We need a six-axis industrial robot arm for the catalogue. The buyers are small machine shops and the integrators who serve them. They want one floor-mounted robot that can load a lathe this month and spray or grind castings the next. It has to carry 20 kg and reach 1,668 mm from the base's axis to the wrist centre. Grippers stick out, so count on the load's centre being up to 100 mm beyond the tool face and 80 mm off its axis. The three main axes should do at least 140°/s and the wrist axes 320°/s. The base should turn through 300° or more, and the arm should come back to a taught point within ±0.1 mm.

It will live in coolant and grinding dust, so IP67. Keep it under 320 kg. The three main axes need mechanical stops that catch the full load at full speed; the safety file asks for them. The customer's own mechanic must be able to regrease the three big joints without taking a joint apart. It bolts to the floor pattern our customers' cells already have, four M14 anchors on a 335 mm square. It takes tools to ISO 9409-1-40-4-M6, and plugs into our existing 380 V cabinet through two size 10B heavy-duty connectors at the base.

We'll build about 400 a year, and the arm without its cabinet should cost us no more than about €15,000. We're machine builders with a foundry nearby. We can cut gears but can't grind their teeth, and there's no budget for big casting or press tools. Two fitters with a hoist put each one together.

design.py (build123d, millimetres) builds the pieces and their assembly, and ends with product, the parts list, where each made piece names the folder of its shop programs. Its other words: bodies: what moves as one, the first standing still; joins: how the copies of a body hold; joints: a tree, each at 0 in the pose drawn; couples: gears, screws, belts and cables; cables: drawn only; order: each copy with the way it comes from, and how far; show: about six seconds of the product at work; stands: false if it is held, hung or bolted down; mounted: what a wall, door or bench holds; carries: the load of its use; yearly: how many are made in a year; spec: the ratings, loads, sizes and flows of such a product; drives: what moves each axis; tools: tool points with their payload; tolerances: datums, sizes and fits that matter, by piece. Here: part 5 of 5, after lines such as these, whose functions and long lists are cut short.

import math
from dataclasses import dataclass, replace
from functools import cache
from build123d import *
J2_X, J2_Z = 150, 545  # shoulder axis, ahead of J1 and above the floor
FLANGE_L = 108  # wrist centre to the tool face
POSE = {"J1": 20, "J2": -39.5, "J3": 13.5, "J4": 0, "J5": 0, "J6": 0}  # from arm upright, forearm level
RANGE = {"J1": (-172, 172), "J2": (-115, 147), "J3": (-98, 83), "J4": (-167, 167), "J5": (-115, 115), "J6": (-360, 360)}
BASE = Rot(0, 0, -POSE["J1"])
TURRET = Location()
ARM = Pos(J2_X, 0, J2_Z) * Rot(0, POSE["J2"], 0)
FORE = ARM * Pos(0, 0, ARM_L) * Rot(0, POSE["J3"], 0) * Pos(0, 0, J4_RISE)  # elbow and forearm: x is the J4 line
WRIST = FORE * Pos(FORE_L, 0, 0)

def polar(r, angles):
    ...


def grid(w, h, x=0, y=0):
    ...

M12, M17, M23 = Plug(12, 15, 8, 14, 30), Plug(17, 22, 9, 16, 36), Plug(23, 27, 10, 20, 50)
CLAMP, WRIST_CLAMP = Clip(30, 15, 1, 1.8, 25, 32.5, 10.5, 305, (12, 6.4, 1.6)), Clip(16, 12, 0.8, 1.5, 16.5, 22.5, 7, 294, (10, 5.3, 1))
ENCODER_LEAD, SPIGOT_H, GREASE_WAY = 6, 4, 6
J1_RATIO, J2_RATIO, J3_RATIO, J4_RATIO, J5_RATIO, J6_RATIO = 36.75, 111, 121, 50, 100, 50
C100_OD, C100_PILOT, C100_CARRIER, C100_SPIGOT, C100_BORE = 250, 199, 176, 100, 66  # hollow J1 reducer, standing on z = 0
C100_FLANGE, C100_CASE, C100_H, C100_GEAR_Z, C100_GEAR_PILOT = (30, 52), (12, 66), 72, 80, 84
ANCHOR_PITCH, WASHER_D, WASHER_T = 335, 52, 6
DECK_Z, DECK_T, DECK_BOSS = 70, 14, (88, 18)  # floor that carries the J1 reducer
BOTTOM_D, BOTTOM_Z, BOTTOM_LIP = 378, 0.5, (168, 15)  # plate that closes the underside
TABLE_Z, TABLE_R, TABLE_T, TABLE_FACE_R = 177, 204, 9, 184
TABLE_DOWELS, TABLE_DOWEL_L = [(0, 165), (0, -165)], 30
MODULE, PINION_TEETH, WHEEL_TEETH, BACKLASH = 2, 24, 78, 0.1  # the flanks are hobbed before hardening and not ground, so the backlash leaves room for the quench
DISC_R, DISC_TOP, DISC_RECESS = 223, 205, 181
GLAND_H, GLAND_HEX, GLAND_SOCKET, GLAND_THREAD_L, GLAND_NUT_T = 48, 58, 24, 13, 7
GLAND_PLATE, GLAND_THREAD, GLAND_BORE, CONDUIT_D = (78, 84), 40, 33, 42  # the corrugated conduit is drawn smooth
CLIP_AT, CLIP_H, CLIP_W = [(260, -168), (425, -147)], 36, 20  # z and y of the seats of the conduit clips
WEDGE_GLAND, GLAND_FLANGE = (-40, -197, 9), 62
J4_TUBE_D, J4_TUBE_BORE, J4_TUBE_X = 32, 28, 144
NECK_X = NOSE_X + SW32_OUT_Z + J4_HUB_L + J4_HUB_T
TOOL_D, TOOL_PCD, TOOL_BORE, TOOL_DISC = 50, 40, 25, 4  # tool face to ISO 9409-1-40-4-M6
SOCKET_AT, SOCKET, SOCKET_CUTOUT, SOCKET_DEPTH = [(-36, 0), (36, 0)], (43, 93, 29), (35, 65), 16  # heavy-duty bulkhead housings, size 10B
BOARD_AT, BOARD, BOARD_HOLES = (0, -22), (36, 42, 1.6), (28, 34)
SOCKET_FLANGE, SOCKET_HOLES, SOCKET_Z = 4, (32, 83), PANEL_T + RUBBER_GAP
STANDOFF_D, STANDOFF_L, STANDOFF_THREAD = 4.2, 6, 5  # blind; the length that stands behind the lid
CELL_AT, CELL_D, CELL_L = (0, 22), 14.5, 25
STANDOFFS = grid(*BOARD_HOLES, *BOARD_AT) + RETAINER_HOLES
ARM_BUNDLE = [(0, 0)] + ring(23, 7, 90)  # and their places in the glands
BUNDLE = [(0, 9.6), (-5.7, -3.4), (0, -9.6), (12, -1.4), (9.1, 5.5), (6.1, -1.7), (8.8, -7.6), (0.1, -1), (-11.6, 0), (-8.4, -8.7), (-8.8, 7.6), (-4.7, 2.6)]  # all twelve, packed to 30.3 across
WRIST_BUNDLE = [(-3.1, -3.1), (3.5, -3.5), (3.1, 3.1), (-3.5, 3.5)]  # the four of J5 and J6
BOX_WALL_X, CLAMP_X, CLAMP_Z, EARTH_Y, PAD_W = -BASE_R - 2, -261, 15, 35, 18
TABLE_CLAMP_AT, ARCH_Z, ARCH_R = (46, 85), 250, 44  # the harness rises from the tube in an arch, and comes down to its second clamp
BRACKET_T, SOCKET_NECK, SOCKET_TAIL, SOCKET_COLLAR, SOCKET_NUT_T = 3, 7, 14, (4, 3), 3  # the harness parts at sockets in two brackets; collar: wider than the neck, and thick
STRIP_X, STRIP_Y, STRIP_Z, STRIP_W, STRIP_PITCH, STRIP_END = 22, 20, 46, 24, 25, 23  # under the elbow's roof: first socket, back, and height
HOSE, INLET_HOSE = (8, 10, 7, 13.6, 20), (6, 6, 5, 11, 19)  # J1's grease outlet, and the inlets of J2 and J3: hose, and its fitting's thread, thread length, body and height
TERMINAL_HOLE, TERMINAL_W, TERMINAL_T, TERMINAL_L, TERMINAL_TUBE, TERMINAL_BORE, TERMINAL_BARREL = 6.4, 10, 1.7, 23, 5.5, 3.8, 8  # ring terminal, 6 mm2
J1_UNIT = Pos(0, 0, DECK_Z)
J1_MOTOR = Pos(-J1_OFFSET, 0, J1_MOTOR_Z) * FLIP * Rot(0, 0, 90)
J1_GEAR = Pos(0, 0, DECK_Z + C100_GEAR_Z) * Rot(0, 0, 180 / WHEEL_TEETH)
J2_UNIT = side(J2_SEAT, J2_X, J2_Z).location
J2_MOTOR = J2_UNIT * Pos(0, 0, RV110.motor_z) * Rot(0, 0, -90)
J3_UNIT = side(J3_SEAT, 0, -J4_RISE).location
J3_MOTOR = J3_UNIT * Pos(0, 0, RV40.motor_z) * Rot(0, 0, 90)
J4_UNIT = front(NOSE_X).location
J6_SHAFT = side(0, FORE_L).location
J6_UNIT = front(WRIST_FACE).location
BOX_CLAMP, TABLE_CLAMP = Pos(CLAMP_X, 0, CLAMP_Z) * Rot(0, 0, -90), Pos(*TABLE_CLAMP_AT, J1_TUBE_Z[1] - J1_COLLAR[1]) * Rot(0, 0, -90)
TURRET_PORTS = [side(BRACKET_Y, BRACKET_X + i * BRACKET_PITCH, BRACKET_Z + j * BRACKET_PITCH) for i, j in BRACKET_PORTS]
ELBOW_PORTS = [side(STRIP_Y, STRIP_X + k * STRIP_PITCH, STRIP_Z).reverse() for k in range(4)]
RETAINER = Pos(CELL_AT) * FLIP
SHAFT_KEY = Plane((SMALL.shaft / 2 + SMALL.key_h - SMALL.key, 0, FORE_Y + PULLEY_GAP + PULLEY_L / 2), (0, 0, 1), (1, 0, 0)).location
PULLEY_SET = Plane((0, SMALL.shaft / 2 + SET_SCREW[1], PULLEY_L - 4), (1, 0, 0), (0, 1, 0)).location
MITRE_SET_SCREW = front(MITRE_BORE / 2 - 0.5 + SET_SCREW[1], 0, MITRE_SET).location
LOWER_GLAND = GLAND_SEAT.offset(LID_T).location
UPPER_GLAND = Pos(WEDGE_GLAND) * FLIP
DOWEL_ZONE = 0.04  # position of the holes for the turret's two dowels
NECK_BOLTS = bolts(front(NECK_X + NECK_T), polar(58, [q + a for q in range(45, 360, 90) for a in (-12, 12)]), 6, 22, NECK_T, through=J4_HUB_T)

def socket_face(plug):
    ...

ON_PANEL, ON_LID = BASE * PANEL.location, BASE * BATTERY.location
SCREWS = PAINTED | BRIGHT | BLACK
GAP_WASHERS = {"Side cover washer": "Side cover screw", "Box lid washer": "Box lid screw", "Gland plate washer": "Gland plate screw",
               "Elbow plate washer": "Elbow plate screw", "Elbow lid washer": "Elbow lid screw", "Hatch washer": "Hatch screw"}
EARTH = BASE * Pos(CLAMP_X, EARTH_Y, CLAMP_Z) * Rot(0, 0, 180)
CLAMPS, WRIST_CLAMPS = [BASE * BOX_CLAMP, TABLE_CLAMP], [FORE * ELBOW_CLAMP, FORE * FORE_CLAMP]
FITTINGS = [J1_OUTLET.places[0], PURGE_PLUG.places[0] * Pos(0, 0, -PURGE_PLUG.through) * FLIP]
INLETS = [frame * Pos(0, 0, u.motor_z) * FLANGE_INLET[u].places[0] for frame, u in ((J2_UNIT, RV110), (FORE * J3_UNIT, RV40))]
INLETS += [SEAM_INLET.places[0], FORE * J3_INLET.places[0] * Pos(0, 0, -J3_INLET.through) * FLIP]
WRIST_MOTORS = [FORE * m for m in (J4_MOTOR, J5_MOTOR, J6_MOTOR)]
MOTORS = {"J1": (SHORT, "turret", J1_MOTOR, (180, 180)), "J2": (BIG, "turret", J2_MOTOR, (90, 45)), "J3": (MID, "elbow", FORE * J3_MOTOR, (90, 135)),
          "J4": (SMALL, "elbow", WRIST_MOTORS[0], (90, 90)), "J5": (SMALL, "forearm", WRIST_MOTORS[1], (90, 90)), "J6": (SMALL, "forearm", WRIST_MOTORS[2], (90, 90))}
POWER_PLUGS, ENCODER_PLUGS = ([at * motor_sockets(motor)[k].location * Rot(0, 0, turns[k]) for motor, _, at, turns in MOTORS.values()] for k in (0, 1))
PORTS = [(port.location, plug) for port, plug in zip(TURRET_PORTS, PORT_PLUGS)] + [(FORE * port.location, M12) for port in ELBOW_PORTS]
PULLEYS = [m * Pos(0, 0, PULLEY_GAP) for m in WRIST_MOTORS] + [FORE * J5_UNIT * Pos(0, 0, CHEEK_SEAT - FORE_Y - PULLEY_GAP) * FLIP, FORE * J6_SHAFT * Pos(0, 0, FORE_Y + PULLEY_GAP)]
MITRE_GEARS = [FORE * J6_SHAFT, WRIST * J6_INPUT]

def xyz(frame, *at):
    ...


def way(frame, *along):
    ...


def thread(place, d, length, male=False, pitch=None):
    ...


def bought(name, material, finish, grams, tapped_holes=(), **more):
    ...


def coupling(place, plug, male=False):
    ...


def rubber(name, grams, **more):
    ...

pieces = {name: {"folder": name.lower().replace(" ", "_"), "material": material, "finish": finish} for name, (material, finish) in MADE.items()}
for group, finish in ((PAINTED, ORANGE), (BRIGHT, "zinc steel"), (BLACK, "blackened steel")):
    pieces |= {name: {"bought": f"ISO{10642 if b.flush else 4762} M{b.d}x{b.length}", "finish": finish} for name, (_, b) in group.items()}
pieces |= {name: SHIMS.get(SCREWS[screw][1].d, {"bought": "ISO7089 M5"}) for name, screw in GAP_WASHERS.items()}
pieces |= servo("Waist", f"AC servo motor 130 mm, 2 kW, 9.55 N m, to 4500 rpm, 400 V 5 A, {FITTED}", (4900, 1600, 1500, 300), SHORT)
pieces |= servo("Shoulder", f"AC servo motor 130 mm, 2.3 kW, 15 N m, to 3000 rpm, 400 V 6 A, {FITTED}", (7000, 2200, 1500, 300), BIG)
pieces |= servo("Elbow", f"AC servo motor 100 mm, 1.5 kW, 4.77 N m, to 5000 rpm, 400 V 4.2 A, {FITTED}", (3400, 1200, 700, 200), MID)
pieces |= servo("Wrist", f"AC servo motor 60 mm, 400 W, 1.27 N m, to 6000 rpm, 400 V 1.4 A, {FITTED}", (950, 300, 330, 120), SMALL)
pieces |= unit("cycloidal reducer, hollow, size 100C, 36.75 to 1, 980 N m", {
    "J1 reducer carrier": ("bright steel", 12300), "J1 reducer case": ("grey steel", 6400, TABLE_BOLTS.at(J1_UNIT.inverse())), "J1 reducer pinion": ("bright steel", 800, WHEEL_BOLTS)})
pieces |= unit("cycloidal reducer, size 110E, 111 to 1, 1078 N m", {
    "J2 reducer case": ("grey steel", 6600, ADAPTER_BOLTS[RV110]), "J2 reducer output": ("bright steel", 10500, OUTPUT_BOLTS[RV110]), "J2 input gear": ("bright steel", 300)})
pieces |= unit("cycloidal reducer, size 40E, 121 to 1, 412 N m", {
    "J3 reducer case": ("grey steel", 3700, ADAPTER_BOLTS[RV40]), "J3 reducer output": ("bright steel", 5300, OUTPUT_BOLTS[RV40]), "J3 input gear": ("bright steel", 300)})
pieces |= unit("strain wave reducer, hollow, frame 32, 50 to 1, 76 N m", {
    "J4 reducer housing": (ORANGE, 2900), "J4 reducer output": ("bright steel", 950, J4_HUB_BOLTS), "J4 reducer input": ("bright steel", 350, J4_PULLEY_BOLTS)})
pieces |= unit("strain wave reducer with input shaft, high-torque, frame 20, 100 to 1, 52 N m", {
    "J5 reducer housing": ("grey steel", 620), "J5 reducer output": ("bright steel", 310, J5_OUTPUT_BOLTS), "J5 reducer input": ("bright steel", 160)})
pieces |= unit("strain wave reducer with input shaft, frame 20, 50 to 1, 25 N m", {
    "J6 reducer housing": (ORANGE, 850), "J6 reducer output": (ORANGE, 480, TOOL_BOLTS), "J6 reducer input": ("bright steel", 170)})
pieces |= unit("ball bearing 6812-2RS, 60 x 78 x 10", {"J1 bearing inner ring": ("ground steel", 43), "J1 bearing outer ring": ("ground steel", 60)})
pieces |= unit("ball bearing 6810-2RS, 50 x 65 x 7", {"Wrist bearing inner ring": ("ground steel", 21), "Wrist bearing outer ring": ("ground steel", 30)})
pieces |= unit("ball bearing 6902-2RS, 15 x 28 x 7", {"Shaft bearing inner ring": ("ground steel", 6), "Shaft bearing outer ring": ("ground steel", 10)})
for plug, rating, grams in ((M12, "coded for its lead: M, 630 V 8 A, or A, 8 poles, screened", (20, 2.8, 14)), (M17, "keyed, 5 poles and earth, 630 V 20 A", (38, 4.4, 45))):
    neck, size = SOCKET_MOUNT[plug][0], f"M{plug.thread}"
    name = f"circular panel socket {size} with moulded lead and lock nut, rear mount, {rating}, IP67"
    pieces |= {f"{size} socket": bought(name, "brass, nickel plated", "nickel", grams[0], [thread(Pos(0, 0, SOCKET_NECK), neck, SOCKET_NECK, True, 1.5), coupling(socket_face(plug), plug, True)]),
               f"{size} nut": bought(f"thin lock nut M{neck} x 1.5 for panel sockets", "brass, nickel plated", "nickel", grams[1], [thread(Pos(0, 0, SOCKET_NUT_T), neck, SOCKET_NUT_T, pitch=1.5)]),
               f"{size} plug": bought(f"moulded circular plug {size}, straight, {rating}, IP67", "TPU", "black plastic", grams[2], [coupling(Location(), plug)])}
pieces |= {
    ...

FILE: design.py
    "Power plug": bought("circular motor plug M23, keyed, angled, 5 poles and earth, 630 V 28 A, IP67", "zinc", "nickel", 130, [coupling(Location(), M23)]),
    "Wrist power plug": bought("moulded circular plug M12, M-coded, angled, 5 poles and earth, 630 V 8 A, IP67", "TPU", "black plastic", 14, [coupling(Location(), M12)]),
    "Encoder plug": bought("moulded circular plug M12, A-coded, angled, 8 poles, screened, IP67", "TPU", "black plastic", 14, [coupling(Location(), M12)]),
    "Hose fitting": bought("push-in hose fitting M10, 8 mm tube, straight, 10 bar", "brass", "nickel", 16, [thread(Location(), *HOSE[1:3], True)]),
    "Inlet fitting": bought("push-in hose fitting M6, 6 mm tube, straight, round body with hexagon socket, 10 bar", "brass", "nickel", 9, [thread(Location(), *INLET_HOSE[1:3], True)]),
    "J1 cable bush": rubber("split rubber cable bush 48 x 40 x 18, nbr", 13),
    "J4 cable bush": rubber("split rubber cable bush 28 x 21 x 18, nbr", 6),
    "Buffer sleeve": bought("headed compression limiter M6, 9 x 9", "steel", "blackened steel", 2.7),
    "Earth terminal": bought("bare ring terminal 6 mm2, M6", "copper, tinned", "tin", 2.1),
    "Power socket": bought("heavy-duty bulkhead connector, size 10B, modular: 20 poles 500 V 16 A, 12 poles 250 V 10 A, and earth, with locking lever", "aluminium", "grey paint", 190),
    "Signal socket": bought("heavy-duty bulkhead connector, size 10B, 42 poles 250 V 10 A, and earth, with locking lever", "aluminium", "grey paint", 190),
    "Socket gasket": rubber("flange gasket for bulkhead housing size 10B, nbr", 2),
    "Backup cell": bought("primary lithium cell ER14250, 3.6 V, with leads and plug", "lithium thionyl chloride cell", "purple plastic", 10),
}


def copies(*names):
    """Full names; the name of a screw or gap washer stands for all of its copies, another name without a number for the first."""
    count = lambda name: len(SCREWS[screw][1].places) if (screw := GAP_WASHERS.get(name, name)) in SCREWS else 1
    return [c for name in names for c in ([name] if name.rpartition("-")[2].isdigit() else [f"{name}-{k + 1}" for k in range(count(name))])]


def numbers(name, *ks):
    return [f"{name}-{k}" for k in ks]


def port_parts(part, ks):
    """The socket, nut or plug of these ports; the first twelve are on the turntable."""
    return [f"M{PORTS[k][1].thread} {part}-{sum(plug is PORTS[k][1] for _, plug in PORTS[: k + 1])}" for k in ks]


def housing(prefix, k):
    return [f"{prefix} {part}-{k}" for part in ("stator", "brake", "encoder")]


IN_TURRET, IN_ELBOW, PORT_PARTS = range(len(TURRET_PORTS)), range(len(TURRET_PORTS), len(PORTS)), ("socket", "nut", "plug")
BODIES = {
    "base": ["Base"],
    "turret": ["Turntable", "J1 reducer case", "J1 case O-ring", "J1 cable tube", "J1 bearing inner ring", "Dowel", "Diamond dowel", *housing("Waist", 1), *housing("Shoulder", 1), *numbers("Motor O-ring", 1, 2),
               "Turret", "Eye bolt", "J2 reducer case", "J2 motor flange", "Input seal-1", "J2 flange O-ring", "J2 face seal", "Shoulder motor cover", "Side cover", "Cable box lid", "Gland plate",
               "Conduit gland", "Gland O-ring-1", "Gland nut", *numbers("Buffer", 1, 2), *numbers("Buffer sleeve", 1, 2), *numbers("J1 cable bush", 1, 2), "Turntable O-ring", "Motor cover gasket",
               "Side cover gasket", "Side cover washer", "Box lid gasket", "Box lid washer", "Gland plate gasket", "Gland plate washer",
               "Harness clamp-2", "Clamp liner-2", "Clamp washer-2", *numbers("Hose fitting", 1, 2), *numbers("Power plug", 1, 2), *numbers("Encoder plug", 1, 2),
               *numbers("Shear dowel", 1, 2), *numbers("Inlet fitting", 1, 3), "Turret bracket", *[copy for part in PORT_PARTS for copy in port_parts(part, IN_TURRET)]],
    "arm": ["Lower arm", "J2 reducer output", "J2 O-ring", "Shoulder disc", "Arm cover", *numbers("Conduit clip", 1, 2), "J3 reducer output", "J3 O-ring",
            *numbers("Arm dowel", 1, 2), "Stop pin", "Stop sleeve"],
    "elbow": ["Elbow housing", "J3 reducer case", "J3 motor flange", "Input seal-2", "J3 flange O-ring", "J3 face seal", *housing("Elbow", 1), "Elbow plate", "Hatch cover", "Elbow box", "Elbow box lid",
              "Flanged gland", "J4 reducer housing", "J4 seal ring", "J4 seal", *housing("Wrist", 1), "Motor plate-1", "J4 belt", "Gland O-ring-2",
              "Elbow plate gasket", "Elbow plate washer", "Hatch gasket", "Hatch washer", "Elbow box gasket", "Elbow lid gasket", "Elbow lid washer", "Elbow buffer", *numbers("Shear dowel", 3, 4),
              "Power plug-3", "Wrist power plug-1", *numbers("Encoder plug", 3, 4), *numbers("Inlet fitting", 2, 4), "Wrist harness clamp-1", "Wrist clamp liner-1", "Wrist clamp washer-1",
              "Socket strip", *[copy for part in PORT_PARTS for copy in port_parts(part, IN_ELBOW)]],
    "forearm": ["Forearm", "J4 reducer output", "J4 hub", "J4 cable tube", *housing("Wrist", 2), *housing("Wrist", 3), *numbers("Motor plate", 2, 3), "J5 belt", "J6 belt", *numbers("Oval cover", 1, 2),
                "J5 reducer housing", "Bearing cap", "Wrist bearing inner ring", *numbers("Shaft bearing outer ring", 1, 2), "Neck O-ring", *numbers("Oval gasket", 1, 2),
                *numbers("J4 cable bush", 1, 2), *numbers("Small dowel", 1, 2), *numbers("Wrist power plug", 2, 3), *numbers("Encoder plug", 5, 6),
                "J6 shaft seal", "Wrist harness clamp-2", "Wrist clamp liner-2", "Wrist clamp washer-2"],
    "wrist": ["Wrist body", "J5 reducer output", "Wrist bearing outer ring", "J6 reducer housing", "J6 O-ring", *numbers("J5 seal", 1, 2), "Small dowel-3"],
    "flange": ["Tool flange", "J6 reducer output", "Small dowel-4"],
    "J1 input": ["Centre gear", "J1 reducer pinion", "J1 bearing outer ring"],
    "J1 rotor": ["Waist rotor", "J1 pinion", "Pinion washer"],
    "J2 rotor": ["Shoulder rotor", "J2 input gear"],
    "J3 rotor": ["Elbow rotor", "J3 input gear"],
    "J4 input": ["J4 reducer input", "J4 pulley"],
    "J4 rotor": ["Wrist rotor-1", "Pulley-1", "Set screw-1"],
    "J5 input": ["J5 reducer input", "Pulley-4", "Set screw-4"],
    "J5 rotor": ["Wrist rotor-2", "Pulley-2", "Set screw-2"],
    "J6 input": ["J6 reducer input", "Mitre gear-2", "Set screw-7"],
    "J6 shaft": ["J6 drive shaft", "Parallel key", "Pulley-5", "Set screw-5", "Mitre gear-1", "Set screw-6", *numbers("Shaft bearing inner ring", 1, 2)],
    "J6 rotor": ["Wrist rotor-3", "Pulley-3", "Set screw-3"],
}


def hinge(name, on, moves, frame, *along):
    limits = {"range": [end - POSE[name] for end in RANGE[name]]} if name in RANGE else {}
    return {"name": name, "type": "hinge", "on": on, "moves": moves, "at": xyz(frame), "axis": way(frame, *along), **limits}


joints = [
    hinge("J1", "base", "turret", J1_UNIT),
    hinge("J2", "turret", "arm", J2_UNIT, 0, 0, -1),
    hinge("J3", "arm", "elbow", FORE * J3_UNIT, 0, 0, -1),
    hinge("J4", "elbow", "forearm", FORE * J4_UNIT),
    hinge("J5", "forearm", "wrist", WRIST, 0, 1, 0),
    hinge("J6", "wrist", "flange", WRIST * J6_UNIT),
    hinge("J1 input", "turret", "J1 input", J1_GEAR),
    hinge("J1 rotor", "turret", "J1 rotor", J1_MOTOR, 0, 0, -1),
    hinge("J2 rotor", "turret", "J2 rotor", J2_MOTOR, 0, 0, -1),
    hinge("J3 rotor", "elbow", "J3 rotor", FORE * J3_MOTOR, 0, 0, -1),
    hinge("J4 input", "elbow", "J4 input", FORE * J4_UNIT),
    hinge("J4 rotor", "elbow", "J4 rotor", WRIST_MOTORS[0]),
    hinge("J5 input", "forearm", "J5 input", PULLEYS[3]),
    hinge("J5 rotor", "forearm", "J5 rotor", WRIST_MOTORS[1]),
    hinge("J6 input", "wrist", "J6 input", MITRE_GEARS[1]),
    hinge("J6 shaft", "wrist", "J6 shaft", MITRE_GEARS[0]),  # it runs in the forearm's bearing cap; its turn is counted from the wrist, on the same axis
    hinge("J6 rotor", "forearm", "J6 rotor", WRIST_MOTORS[2]),
]


def couple(follows, drive, between, **how):
    return {"follows": follows, "drive": drive, "between": copies(*between), **how}


couples = [
    couple("J1 input", "J1", ("J1 reducer pinion", "J1 reducer carrier"), ratio=-J1_RATIO, unit=True),
    couple("J1 rotor", "J1 input", ("J1 pinion", "Centre gear"), ratio=-WHEEL_TEETH / PINION_TEETH),
    couple("J2 rotor", "J2", ("J2 input gear", "J2 reducer output"), ratio=J2_RATIO, unit=True),
    couple("J3 rotor", "J3", ("J3 input gear", "J3 reducer output"), ratio=-J3_RATIO, unit=True),
    couple("J4 input", "J4", ("J4 reducer input", "J4 reducer output"), ratio=-J4_RATIO, unit=True),
    couple("J4 rotor", "J4 input", ("Pulley-1", "J4 pulley"), belt="J4 belt-1"),
    couple("J5 input", "J5", ("J5 reducer input", "J5 reducer output"), ratio=-J5_RATIO, unit=True),
    couple("J5 rotor", "J5 input", ("Pulley-2", "Pulley-4"), belt="J5 belt-1"),
    couple("J6 input", "J6", ("J6 reducer input", "J6 reducer output"), ratio=-J6_RATIO, unit=True),
    couple("J6 shaft", "J6 input", ("Mitre gear-1", "Mitre gear-2"), ratio=-1),
    couple("J6 rotor", "J6 shaft", ("Pulley-3", "Pulley-5"), belt="J6 belt-1"),  # the controller adds the turn of J5 to this motor's
]


def drive(joint, prefix, k, rated, peak, speed, **more):
    return {"joint": joint, "by": [f"{prefix} stator-{k}", f"{prefix} rotor-{k}"], "rated": rated, "peak": peak, "speed": speed, "brake": True, **more}


# Each rating is the lesser of the reducer's, and of the motor's through its gearing: 80% through a cycloidal reducer, 70% through belt and strain wave, three times as much at peak.
# At full speed the motors of J1 to J6 turn 3090, 2870, 3470, 4930, 5920 and 2960 rpm.
# The ranges are the controller's. J1 meets its stop at 173.5 degrees, J2 its buffers at -116 and 162, and J3 its stops at -99 and 85; the wrist's axes are watched by the two-channel stop circuit.
drives = [
    drive("J1", "Waist", 1, 910, 2450, 155),
    drive("J2", "Shoulder", 1, 1078, 2695, 155),
    drive("J3", "Elbow", 1, 412, 1029, 172),
    drive("J4", "Wrist", 1, 74, 216, 355),
    drive("J5", "Wrist", 2, 52, 107, 355),
    drive("J6", "Wrist", 3, 25, 56, 355, **{"with": "J5"}),
]


# ---------------------------------------------------------------- order of assembly
def put(names, frame=Location(), *along, travel=120):
    """Parts come from the side to which along points in this frame; its z if left out."""
    return {"put": copies(*names) if isinstance(names, list) else [names] if names[0] == "@" else copies(names), "from": way(frame, *along), "travel": travel}


def tighten(*names):
    steps = []
    for name in names:
        b, sets = SCREWS[name][1], {}
        for copy, place in zip(copies(name), b.places):
            sets.setdefault(tuple(round(v, 3) + 0 for v in way(place)), (place, []))[1].append(copy)
        steps += [put(some, place, travel=b.length + b.sink + 5) for place, some in sets.values()]
    return steps


def group(name, first, *steps):
    return {"group": name, "steps": [{"put": copies(*first)}, *steps]}


def servo_parts(prefix, k):
    return [*housing(prefix, k), f"{prefix} rotor-{k}"]


DOWN = (0, 0, -1)


def fit_inlet(k):
    return put(f"Inlet fitting-{k}", INLETS[k - 1], travel=25)


def cycloid_drive(j, at, prefix, k, seal, *motor_ring):
    """Reducer, motor flange and motor, built on the bench."""
    return [
        group(f"{j} motor", servo_parts(prefix, k), *[put(r, at) for r in motor_ring], put(f"{j} input gear", at), *tighten(f"{j} gear screw")),
        group(f"{j} flange", [f"{j} motor flange"], put(f"Input seal-{seal}", at)),
        group(f"{j} drive", [f"{j} reducer case", f"{j} reducer output"], put(f"{j} flange O-ring", at, *DOWN), put(f"@{j} flange", at, *DOWN), *tighten(f"{j} flange screw"),
              fit_inlet(seal), put(f"@{j} motor", at, *DOWN), *tighten(f"{j} motor screw")),
        put(f"@{j} drive", at, travel=340), *tighten(f"{j} case screw"), put(f"{j} O-ring", at), put(f"{j} face seal", at),
    ]


def fit_pulley(k):
    return [put(f"Pulley-{k}", PULLEYS[k - 1], travel=30), put(f"Set screw-{k}", PULLEYS[k - 1] * PULLEY_SET, travel=10)]


def belt_motor(j, k):
    """The belt is endless: it slides on together with the driven pulley, and is then tensioned by the motor's plate"""
    at = WRIST_MOTORS[k - 1]
    return [group(f"{j} motor", servo_parts("Wrist", k), put(f"Motor plate-{k}", at), *tighten(f"{j} motor screw"), *fit_pulley(k)), put(f"@{j} motor", at, travel=180),
            {"put": [f"{j} belt-1"], "in_place": "wound"}, *tighten(f"{j} plate screw")]


def moves(name, *legs):
    """A way in of several straight moves, from the place outward; each is (frame, x, y, z)."""
    return {"put": copies(name), "path": [way(*leg) for leg in legs]}


def plug_in(k, *onward):
    """Both plugs of the kth motor: each leaves its socket, and then goes on."""
    power = f"Power plug-{k}" if k <= 3 else f"Wrist power plug-{k - 3}"
    return [moves(name, (places[k - 1], 0, 0, M23.reach + 1), *onward) for name, places in ((power, POWER_PLUGS), (f"Encoder plug-{k}", ENCODER_PLUGS))]


def clamp(k, screw):
    return [put([f"Harness clamp-{k}", f"Clamp liner-{k}"], travel=160), put(f"Clamp washer-{k}", travel=160), put(screw, travel=160)]


def wrist_clamp(k, screw):
    """It is laid round the leads from the far side; the forearm's goes in by the window of the J6 motor's plugs."""
    at = WRIST_CLAMPS[k - 1]
    band = {"put": [f"Wrist harness clamp-{k}", f"Wrist clamp liner-{k}"], "path": [way(at, *leg) for leg in ((0, 0, 10), (0, 25, 0), (0, 0, 100))]}
    return [band, put(f"Wrist clamp washer-{k}", at, travel=100), put(screw, at, travel=100)]


def mount_sockets(ks):
    at = PORTS[ks[0]][0]
    return [put(port_parts("socket", ks), at, *DOWN, travel=25), put(port_parts("nut", ks), at, travel=20)]


def connect(ks):
    return put(port_parts("plug", ks), PORTS[ks[0]][0], travel=20)


def stick_on(cover, frame, *along):
    """Bonds a foam gasket, and the washers that set its gap, to the back of their cover."""
    return [put(name, frame, *along, travel=60) for name in BONDED[cover]]


def close(cover, seal, screw, frame, *along, travel=120):
    if cover not in BONDED:
        return [*[put(name, frame, *along, travel=travel) for name in (seal, cover)], *tighten(screw)]
    return [group(cover.lower(), [cover], *stick_on(cover, frame, *[-v for v in along])), put(f"@{cover.lower()}", frame, *along, travel=travel), *tighten(screw)]


BONDED = {cover: (f"{place} gasket", f"{place} washer") for cover, place in (
    ("Side cover", "Side cover"), ("Cable box lid", "Box lid"), ("Gland plate", "Gland plate"), ("Elbow plate", "Elbow plate"), ("Elbow box lid", "Elbow lid"), ("Hatch cover", "Hatch"))}
NEAR, FAR, AHEAD = (0, -1, 0), (0, 1, 0), (1, 0, 0)
order = [
    # The waist is built on a stand, and its harness is drawn up through the tube, sockets first, while the underside is still open.
    group("J1 reducer", ["J1 reducer carrier", "J1 reducer case", "J1 reducer pinion"], put("J1 carrier O-ring", TURRET, *DOWN), put("J1 case O-ring"), put(["J1 bearing inner ring", "J1 bearing outer ring"])),
    group("turntable", ["Turntable"], put("J1 cable tube", travel=150), put(["Dowel", "Diamond dowel"])),
    group("panel", ["Connector panel"], put(numbers("Socket gasket", 1, 2), ON_PANEL), put(["Power socket", "Signal socket"], ON_PANEL), *tighten("Socket screw")),
    group("waist", ["Base"], put("Zero block", BASE, *AHEAD), *tighten("Zero block screw"), put("J1 seal"), put("Waist seal"), *tighten("J1 grease plug", "Drain plug"),
          put("@J1 reducer"), *tighten("J1 carrier screw"), put("Centre gear"), *tighten("Centre gear screw"), put("@turntable", travel=150), *tighten("Turntable screw"),
          put("Hose fitting-1"), put("Turret bracket"), *tighten("Bracket screw"), *mount_sockets(IN_TURRET), put("J1 cable bush-1"), put("J1 cable bush-2", TURRET, *DOWN),
          *clamp(2, "Turntable clamp screw"), *clamp(1, "Clamp screw"), *[put(f"Earth {part}", travel=160) for part in ("terminal", "washer", "screw")],
          *close("@panel", "Panel gasket", "Panel screw", ON_PANEL), put("Bottom O-ring", TURRET, *DOWN), put("Bottom plate", TURRET, *DOWN), *tighten("Bottom plate screw")),
    {"put": ["@waist"]}, *[moves(f"Anchor washer-{k + 1}", (BASE, 0, 0, 10), (BASE, *out, 0)) for k, out in enumerate(grid(200, 200))],
    *tighten("Anchor screw"), put("Turntable O-ring", travel=200),
    group("J1 motor", servo_parts("Waist", 1), put("Motor O-ring-1", J1_MOTOR), put("J1 pinion", J1_MOTOR), put("Pinion washer", J1_MOTOR), *tighten("Pinion screw")),
    put("@J1 motor"), *tighten("J1 motor screw"),
    put("Turret", travel=280), *tighten("Turret screw", "Turret front screw", "Dog screw", "Shoulder plug", "J2 inlet plug"), put("Eye bolt", travel=25),
    put(numbers("Shear dowel", 1, 2), TURRET, *NEAR, travel=30), *plug_in(1, (TURRET, 0, -120, 0)), put("J1 stop", BASE, *FAR, travel=190), put("J1 stop screw", travel=150),
    *cycloid_drive("J2", J2_UNIT, "Shoulder", 1, 1, "Motor O-ring-2"), fit_inlet(3), *plug_in(2, (TURRET, 0, 200, 0)),
    *close("Shoulder motor cover", "Motor cover gasket", "Motor cover screw", TURRET, *FAR, travel=230), *tighten("Ear screw"),
    group("lower arm", ["Lower arm"], put(numbers("Arm dowel", 1, 2), TURRET, *FAR), *[put(f"Stop {part}", TURRET, *FAR, travel=45) for part in ("pin", "sleeve")]),
    put("@lower arm", TURRET, *NEAR), *tighten("J2 output screw", "J2 grease plug"), put("Shoulder disc", TURRET, *NEAR), *tighten("Disc screw"),
    *[moves(f"Conduit clip-{k}", (ARM, 0, -1, 0), (ARM, 0, 0, along), (ARM, 0, -120, 0)) for k, along in ((1, -90), (2, 80))], *tighten("Clip screw"),
    group("J4 reducer", ["J4 reducer housing", "J4 reducer output", "J4 reducer input"], put("J4 pulley", FORE * J4_UNIT, *DOWN), *tighten("J4 pulley screw")),
    group("J4 hub", ["J4 hub"], put("J4 cable tube", FORE, *AHEAD, travel=130), put(["J4 cable bush-1", "Small dowel-2"], FORE, *AHEAD), put("Small dowel-1", FORE, -1, 0, 0)),
    group("socket strip", ["Socket strip"], *mount_sockets(IN_ELBOW)),
    group("elbow box", ["Elbow box"], put("Elbow buffer", FORE, *DOWN, travel=30)),
    group("flanged gland", ["Flanged gland"], put("Gland O-ring-2", FORE * UPPER_GLAND, *DOWN)),
    group("elbow", ["Elbow housing"], *cycloid_drive("J3", FORE * J3_UNIT, "Elbow", 1, 2), *tighten("Elbow ring screw", "J3 inlet plug"), fit_inlet(4), *plug_in(3, (FORE, 0, 150, 0)),
          put("@socket strip", FORE, *FAR, travel=160), *tighten("Strip screw"), put(numbers("Shear dowel", 3, 4), FORE, *NEAR, travel=30),
          put("@J4 reducer", FORE, *AHEAD), put("J4 seal ring", FORE, *AHEAD), *tighten("J4 reducer screw"), put("J4 seal", FORE, *AHEAD),
          *belt_motor("J4", 1), *plug_in(4, (FORE, -55, 0, 0), (FORE, 0, 150, 0)), put("@J4 hub", FORE, *AHEAD), *tighten("J4 hub screw"), put("Neck O-ring", FORE, *AHEAD),
          *close("Hatch cover", "Hatch gasket", "Hatch screw", FORE, *AHEAD), *close("@elbow box", "Elbow box gasket", "Elbow box screw", FORE, *NEAR),
          put("@flanged gland", FORE * UPPER_GLAND, travel=20), *tighten("Gland screw")),
    put("@elbow", FORE, *FAR, travel=40), *tighten("J3 output screw", "Hub plug"),
    # The arm's harness is drawn down from the elbow, straight plugs first, and the side cover closes over its loop.
    connect(IN_TURRET),
    group("side cover", ["Side cover"], put("Hose fitting-2", TURRET, *FAR), *stick_on("Side cover", TURRET, *FAR)), put("@side cover", TURRET, *NEAR), *tighten("Side cover screw", "Purge plug"),
    put(numbers("Buffer", 1, 2), TURRET, *NEAR), put(numbers("Buffer sleeve", 1, 2), TURRET, *NEAR), *tighten("Buffer screw"),
    group("gland", ["Conduit gland"], put("Gland O-ring-1", LOWER_GLAND, *DOWN), put("Gland plate", LOWER_GLAND, *DOWN), put("Gland nut", LOWER_GLAND, *DOWN), *stick_on("Gland plate", LOWER_GLAND, *DOWN)),
    put("@gland", LOWER_GLAND, travel=30), *tighten("Gland plate screw"), *close("Cable box lid", "Box lid gasket", "Box lid screw", TURRET, *NEAR),
    group("J6 reducer", ["J6 reducer housing", "J6 reducer output", "J6 reducer input"], put("J6 O-ring", MITRE_GEARS[1], *DOWN), put("Mitre gear-2", MITRE_GEARS[1], *DOWN),
          put("Set screw-7", MITRE_GEARS[1] * MITRE_SET_SCREW, travel=10)),
    group("J6 cartridge", ["Bearing cap"], put("J6 shaft seal", FORE, *FAR), put(["Shaft bearing inner ring-1", "Shaft bearing outer ring-1"], FORE, *FAR), put(["Shaft bearing inner ring-2", "Shaft bearing outer ring-2"], FORE, *NEAR),
          put("J6 drive shaft", FORE, *NEAR), put("Parallel key", FORE * J6_SHAFT * SHAFT_KEY),
          put("Mitre gear-1", FORE, *FAR), put("Set screw-6", MITRE_GEARS[0] * MITRE_SET_SCREW, travel=10)),
    group("wrist", ["Wrist body"], put(["Wrist bearing inner ring", "Wrist bearing outer ring"], FORE, *NEAR), put("J5 seal-1", FORE, *NEAR), put(["J5 seal-2", "Small dowel-3"], FORE, *FAR)),
    group("tool flange", ["Tool flange"], put("Small dowel-4", FORE, -1, 0, 0)),
    group("forearm", ["Forearm"], put("@wrist", FORE, *AHEAD), put(["J5 reducer housing", "J5 reducer output", "J5 reducer input"], FORE, *FAR), *tighten("J5 reducer screw", "J5 output screw"),
          put("@J6 reducer", FORE, *AHEAD), *tighten("J6 reducer screw"), put("@tool flange", FORE, *AHEAD), *tighten("Tool flange screw", "Wrist plug"),
          put("@J6 cartridge", FORE, *NEAR), *tighten("Bearing cap screw"), *fit_pulley(4), *fit_pulley(5),
          *belt_motor("J5", 2), *plug_in(5, (FORE, 0, -100, 0)), *wrist_clamp(2, "Forearm clamp screw"), *belt_motor("J6", 3), *plug_in(6, (FORE, 0, 100, 0))),
    put("@forearm", FORE, *AHEAD),
    *[{"put": [copy], "path": [[30 * v for v in way(FORE, *AHEAD)], [2 * v for v in way(FORE, 0, p.position.Y, p.position.Z)]]} for copy, p in zip(copies("Neck screw"), NECK_BOLTS.places)],
    put("J4 cable bush-2", FORE, -1, 0, 0, travel=25), connect(IN_ELBOW), *wrist_clamp(1, "Elbow clamp screw"),
    group("battery lid", ["Battery lid"], put(numbers("Standoff", *range(1, len(STANDOFFS) + 1))), put("Battery board", ON_LID, *DOWN), *tighten("Board screw"),
          put("Backup cell-1", ON_LID, *DOWN), put("Backup cell-2", ON_LID, *DOWN), put("Cell retainer", ON_LID, *DOWN), *tighten("Retainer screw")),
    *close("@battery lid", "Battery lid gasket", "Battery lid screw", ON_LID, travel=50),
    *[put(f"Oval {part}-{k}", FORE, *toward) for k, toward in ((1, NEAR), (2, FAR)) for part in ("gasket", "cover")], *tighten("Oval cover screw"),
    *close("Elbow plate", "Elbow plate gasket", "Elbow plate screw", FORE, *FAR), *close("Elbow box lid", "Elbow lid gasket", "Elbow lid screw", FORE, *NEAR),
    put("Arm cover", ARM, *NEAR), *tighten("Arm cover screw"),
]

# ---------------------------------------------------------------- cables
FRAMES = {"base": BASE, "turret": TURRET, "arm": ARM, "elbow": FORE, "forearm": FORE}


def via(body, *points, frame=None, clamped=False):
    """Points of a cable's way, each (x, y, z, then its heading), in the body's frame. In a gland the bundle is clamped square to that frame's x."""
    frame = frame or FRAMES[body]
    return [(body, Vector(xyz(frame, *p[:3])), Vector(way(frame, *p[3:])).normalized(), Vector(way(frame, *AHEAD)) if clamped else None) for p in points]


def beside(trunk, across, up):
    """The same way, at a steady place in the bundle."""
    u, before, moved = Vector(DOWN), trunk[0][2], []
    for body, point, heading, square in trunk:
        u, before = square or u - (before + heading) * (heading.dot(u) / (1 + before.dot(heading))), heading
        moved.append((body, point + u * across + heading.cross(u) * up, heading, None))
    return moved


def cable(d, finish, points):
    return {"d": d, "finish": finish, "through": [[body, [round(v, 2) for v in point], [round(v, 4) for v in heading]] for body, point, heading, _ in points]}


def from_panel(x, y, z):
    return via("base", (x, y, z, *DOWN), frame=ON_PANEL)


def from_lid(x, y, z, *heading):
    return via("base", (x, y, z, *heading), frame=ON_LID)


def backward(trunk):
    return [(body, point, -heading, square) for body, point, heading, square in trunk[::-1]]


def arriving(trunk, across, up):
    """As beside, with the places counted where the way ends."""
    return backward(beside(backward(trunk), across, -up))


def in_clamp(body, frame, clip):
    return via(body, *[(0, s * clip.w / 2, clip.h, *FAR) for s in (-1, 1)], frame=frame, clamped=True)


def at_port(body, k):
    """The ends of both leads at the kth port: into the back of the socket, and out of the plug."""
    place, plug = PORTS[k]
    return via(body, (0, 0, -SOCKET_TAIL, *UPWARD), frame=place), via(body, (0, 0, plug.bend + plug.arm, *UPWARD), frame=place * socket_face(plug))


def hose(fitting, body, start, end, *points):
    d, *_, high = fitting
    return cable(d, "clear", via(body, (0, 0, high, *UPWARD), frame=start) + via(body, *points) + via(body, (0, 0, high, *DOWN), frame=end))


def past_j6_motor(s):
    """Along above or below the J6 motor, and down between both motors."""
    return via("forearm", (424, -2, s * 30, 1, 0.2, s * 0.5), (466, 28, s * 42, 1, 0.6, 0), (507, 24, s * 22, 0.6, -1, -s * 0.5))


IN_GLAND, UPWARD = GLAND_H - GLAND_SOCKET + 1, (0, 0, 1)
ARCH_FOOT = (-math.sqrt(4 * ARCH_R**2 - TABLE_CLAMP_AT[1] ** 2), TABLE_CLAMP_AT[1])
# The harness is robot torsion cable, good for 360 degrees a metre. It is free for 700 between the clamps of J1, and so twists 245 degrees a metre at its ends;
# the wrist's leads are free for 580 between their clamps, and twist 290 degrees a metre at the ends of J4.
TO_TURRET = (via("base", *[(x, 0, CLAMP_Z + CLAMP.h, *AHEAD) for x in (CLAMP_X - CLAMP.w / 2 - 2, -BOTTOM_LIP[0])], (-44, 0, 21, *AHEAD), (0, 0, 65, *UPWARD))
             + via("turret", *[(*(v * (1 - c) / 2 for v in ARCH_FOOT), ARCH_Z + ARCH_R * s, *(v * s for v in ARCH_FOOT), 2 * ARCH_R * c) for c, s in polar(1, range(0, 181, 45))])
             + via("turret", (-9, ARCH_FOOT[1], 217, 1, 0, -1)) + via("turret", *[(0, s * CLAMP.w / 2, CLAMP.h, *FAR) for s in (-1, 1)], frame=TABLE_CLAMP))
# A loop in the cable box lets the side cover stand 240 off the turret, so that a hand reaches the plugs.
TO_GLAND = (via("turret", (27, -98, 294, -1, 0.03, 0.04), (-38, -122, 332, -0.4, -1, 0.2), (-74, -176, 314, -0.8, -0.25, -0.95), (-76, -162, 260, 0.5, 0.45, -0.55), (-9, -136, 252, 1, -0.4, -0.2))
            + via("turret", (0, 0, -14, *UPWARD), frame=LOWER_GLAND, clamped=True))
# Both loops bow outward: they are 555 and 450 long, and span 500 and 430 at most.
CONDUIT = (via("turret", (0, 0, IN_GLAND, 0, 0, 1), frame=LOWER_GLAND) + via("turret", (135, -300, 480, 0.15, -0.05, 1))
           + via("arm", (2, -222, 100, -0.3, 0.3, 1), *[(0, y - CLIP_H, z, *UPWARD) for z, y in CLIP_AT], (0, -179, 475, *UPWARD), (-6, -196, 560, 0, -0.25, 1))
           + via("elbow", (6, -250, -180, -0.22, 0, 1)) + via("elbow", (0, 0, IN_GLAND, *DOWN), frame=FORE * UPPER_GLAND, clamped=True))
TO_ELBOW = TO_GLAND[-1:] + CONDUIT + via("elbow", (*WEDGE_GLAND[:2], 12, *UPWARD), (10, -185, 52, *AHEAD), (98, -108, 24, 0, 1, -0.1))
THROUGH_J4 = (backward(in_clamp("elbow", WRIST_CLAMPS[0], WRIST_CLAMP))
              + via("elbow", (-86, 53, 9, 0, -1, -0.15), (-26, 0, 0, *AHEAD), (J4_TUBE_X, 0, 0, *AHEAD)) + via("forearm", (NECK_X + 20, 0, 0, *AHEAD)) + in_clamp("forearm", WRIST_CLAMPS[1], WRIST_CLAMP))
# the last stretch of each motor's power lead, and of its encoder lead
LEADS = {
    "J1": (via("turret", (66, -97, 240, -1, 0, 0.12)), via("turret", (78, -76, 334, -1, 0, 0.5))),
    "J2": (via("turret", (132, -98, 358, *UPWARD), (148, -68, 402, 0.1, 1, 0.25), (151, -23, 430, 0, 1, 0.15)),
           via("turret", (162, -78, 348, *UPWARD), (162, -56, 400, 0, 0.7, 0.7), (162, -15, 430, 0, 1, 0.1), (192, 90, 458, 0, 1, 0.15))),
    "J3": (via("elbow", (50, -36, -24, -1, 0.6, -0.6)), via("elbow", (96, -10, -36, -0.2, 1, -0.4), (50, 84, -70, -0.2, 1, -0.1))),
    "J4": (via("elbow", (104, 0, 20, 0, 1, 0), (104, 40, 16, -0.1, 1, -0.1)), via("elbow", (114, 0, 20, 0, 1, 0), (112, 40, 0, -0.1, 1, -0.4))),
    "J5": (past_j6_motor(-1), past_j6_motor(1)),
    "J6": (via("forearm", (398, -15, 4, 1, 1.2, -0.1)), via("forearm", (397, -17, -4, 1, 0.7, -0.3))),
}

# The cabinet (three-phase 380 V, 3.6 kVA, behind a 10 A breaker) holds the six servo drives with their overload trips, the fused 24 V 6 A brake supply,
# and the two-channel stop circuit that takes the torque off and drops the brakes.
# Power socket: U, V and W of each motor on 18 poles of 16 A, each brake on 2 of the 12 small poles, and earth to each motor's frame and to the base's own screw.
#   J1: 15 A peak, J2: 18 A, on 1.5 mm2; J3: 12.6 A peak on 1 mm2; J4 to J6: 4.2 A peak on 0.5 mm2; brakes 24 V, 0.3 to 0.9 A.
# Signal socket: 5 poles for each encoder (5 V 0.15 A, the serial pair from its drive, and the screen). Behind it the battery board's 3.6 V, limited to 36 mA, joins each lead to keep the turn count.
# The harness is three made-up and tested parts: from the panel to the sockets on the turntable, from there to the motors of J1 to J4 and the sockets in the elbow, and on to the wrist's motors.
# Sockets and straight plugs are 24 across at most, and pass the tubes and glands one after the other when the split bushes and inserts are out. Every lead ends in a keyed plug on its motor.
cables, SOCKET_BACK = [cable(CONDUIT_D, "black plastic", CONDUIT)], SOCKET_Z - SOCKET_DEPTH
for k, (joint, (motor, body, *_)) in enumerate(MOTORS.items()):
    for n, (d, finish, plug, at) in enumerate(((motor.lead, "orange rubber", motor.plug, POWER_PLUGS[k]), (ENCODER_LEAD, "green rubber", M12, ENCODER_PLUGS[k]))):
        lead = 2 * k + n
        end, run = at_port("turret", lead)
        cables.append(cable(d, finish, from_panel(SOCKET_AT[n][0] + (8 if k % 2 else -8), k // 2 * 16 - 24, SOCKET_BACK) + beside(TO_TURRET, *BUNDLE[lead]) + end))
        if k > 1:
            (x, _, z), place = TURRET_PORTS[lead].origin, ARM_BUNDLE[lead - 4]
            run += via("turret", (x - 34, -94, z + 0.1 * (300 - z), -1, 0, (300 - z) / 150)) + arriving(TO_GLAND, *place) + beside(TO_ELBOW, *place)[1:]
        if k > 3:
            end, onward = at_port("elbow", IN_ELBOW[lead - 8])
            cables.append(cable(d, finish, run + end))
            run = onward + via("elbow", (ELBOW_PORTS[lead - 8].origin.X - 36, 44 + 7 * lead, STRIP_Z - 7, -1, 0, -0.6)) * (lead > 8) + arriving(THROUGH_J4, *WRIST_BUNDLE[lead - 8])
        cables.append(cable(d, finish, run + LEADS[joint][n] + via(body, (plug.arm, 0, plug.bend, -1, 0, 0), frame=at)))

cables.append(cable(4, "yellow rubber", from_panel(SOCKET_AT[0][0], 26, SOCKET_BACK) + via("base", (-304, 62, 56, *DOWN))
                    + via("base", (TERMINAL_L - TERMINAL_W / 2, 0, TERMINAL_TUBE / 2, -1, 0, 0), frame=EARTH)))
for s in (-1, 1):
    cell = via("base", (s * CELL_D / 2, CELL_L / 2, CELL_D / 3, 0, 1, 0.6), frame=ON_LID * RETAINER)
    cables.append(cable(2, "red rubber", cell + from_lid(BOARD_AT[0] + s * 6, BOARD_AT[1] + 10, -STANDOFF_L - 8, 0, -0.3, 1)))
# This one hangs in a loop, so that the lid can be lifted and turned over.
cables.append(cable(2, "red rubber", from_lid(BOARD_AT[0], BOARD_AT[1] - 12, -STANDOFF_L - 8, *DOWN) + via("base", (-250, -58, 70, *DOWN), (-280, -66, 36, -1, 0, 0), (-306, -56, 76, *UPWARD))
                    + via("base", (SOCKET_AT[1][0] + 8, 24, SOCKET_BACK, *UPWARD), frame=ON_PANEL)))
# Grease hoses; the first follows the side cover for 130, and is then let out of its push-in fitting.
cables += [hose(HOSE, "turret", *FITTINGS, (40, -33, 234, -1, -0.1, 0.1), (4, -64, 216, -0.15, -1, -0.2), (38, -102, 204, *AHEAD), (96, -104, 244, 1, -1.2, 0.9)),
           hose(INLET_HOSE, "turret", INLETS[2], INLETS[0], (247, 32, 558, -1, 0, -0.54), (222, 0, J2_Z, *NEAR)),
           hose(INLET_HOSE, "elbow", INLETS[3], INLETS[1], (-40, 52, -66, 0, -0.3, -1), (-56, 32, -112, -0.15, -0.4, -1))]

TABLE_FACE = xyz(Rot(0, 0, 15), TABLE_R - 5, 0, TABLE_Z)
LOCATED = {  # datums, and the bores that are held to a position
    "Turntable": ([TABLE_FACE, [C100_PILOT / 2, 0, DECK_Z + C100_FLANGE[1] + 5]], [[x, y, TABLE_Z - 5] for x, y in TABLE_DOWELS]),
    "Turret": ([TABLE_FACE], [[x, y, DISC_RECESS + 5] for x, y in TABLE_DOWELS]),
}

product = {
    "name": "Six-axis industrial robot arm, 20 kg",
    "yearly": 400,
    "pieces": pieces,
    "bodies": {body: copies(*names, *[s for s, (owner, _) in SCREWS.items() if owner == body]) for body, names in BODIES.items()},
    "joins": [[*copies(a, b), "press"] for a, b in (
        ("J1 seal", "Base"), ("J1 cable tube", "Turntable"), ("J1 bearing outer ring", "J1 reducer pinion"), ("Waist seal", "Base"), ("Dowel", "Turntable"), ("Diamond dowel", "Turntable"),
        ("Input seal-1", "J2 motor flange"), ("Input seal-2", "J3 motor flange"), ("J2 face seal", "Turret"), ("J3 face seal", "Elbow housing"), ("J4 seal", "J4 seal ring"), ("J4 cable tube", "J4 hub"),
        ("Wrist bearing outer ring", "Wrist body"), ("J5 seal-1", "Wrist body"), ("J5 seal-2", "Wrist body"), *[(ring, "Bearing cap") for ring in numbers("Shaft bearing outer ring", 1, 2)],
        ("Stop pin", "Lower arm"), ("Stop sleeve", "Stop pin"), ("Arm dowel-1", "Lower arm"), ("Arm dowel-2", "Lower arm"), ("J6 shaft seal", "Bearing cap"),
        *zip(numbers("Shear dowel", 1, 2, 3, 4), ("Turret", "Turret", "Elbow housing", "Elbow housing")),
        *zip(numbers("Small dowel", 1, 2, 3, 4), ("J4 hub", "J4 hub", "Wrist body", "Tool flange")),
        *[(f"{j} cable bush-{k}", f"{j} cable tube") for j in ("J1", "J4") for k in (1, 2)], *zip(numbers("Buffer sleeve", 1, 2), numbers("Buffer", 1, 2)),
        *[(standoff, "Battery lid") for standoff in numbers("Standoff", *range(1, len(STANDOFFS) + 1))])]
    + [[copy, f"{cover}-1", "glue"] for cover, names in BONDED.items() for copy in copies(*names)] + [["Elbow buffer-1", "Elbow box-1", "glue"]],
    # The pilots of the J4 and J5 reducers, of the seal ring and of the bearing cap are set in anaerobic sealant, and stay joined by their screws alone
    "joints": joints,
    "couples": couples,
    "drives": drives,
    "tools": [{"on": "Tool flange-1", "at": xyz(WRIST, FLANGE_L, 0, 0), "payload_kg": 20}],
    "carries": [{"on": ["Tool flange-1"], "newtons": 196}],
    "cables": cables,
    "order": order,
    "show": [
        {"move": {"J1": -60, "J2": 65, "J3": 5, "J5": 46}, "seconds": 1.5},
        {"move": {"J1": -60, "J2": 85, "J3": 0, "J5": 31, "J6": 90}, "seconds": 0.8},
        {"move": {"J1": -60, "J2": 50, "J3": -10, "J5": 76, "J6": 90}, "seconds": 0.8},
        {"move": {"J1": 60, "J2": 60, "J3": -25, "J4": 90, "J5": -60, "J6": -270}, "seconds": 1.6},
        {"move": {"J1": 0, "J2": 0, "J3": 0, "J4": 0, "J5": 0, "J6": 0}, "seconds": 1.5},
    ],
    "tolerances": {name: {"datums": datums, "features": [{"at": at, "position": DOWEL_ZONE} for at in bores]} for name, (datums, bores) in LOCATED.items()},
    "stands": False,
    "mounted": copies("Base", "Anchor screw"),
    "spec": {"grams": 270000, "volts": 380, "ip": 67, "mates": [["Tool flange-1", f"PCD {TOOL_PCD}"], ["Base-1", f"holes {ANCHOR_PITCH}"]]},
}
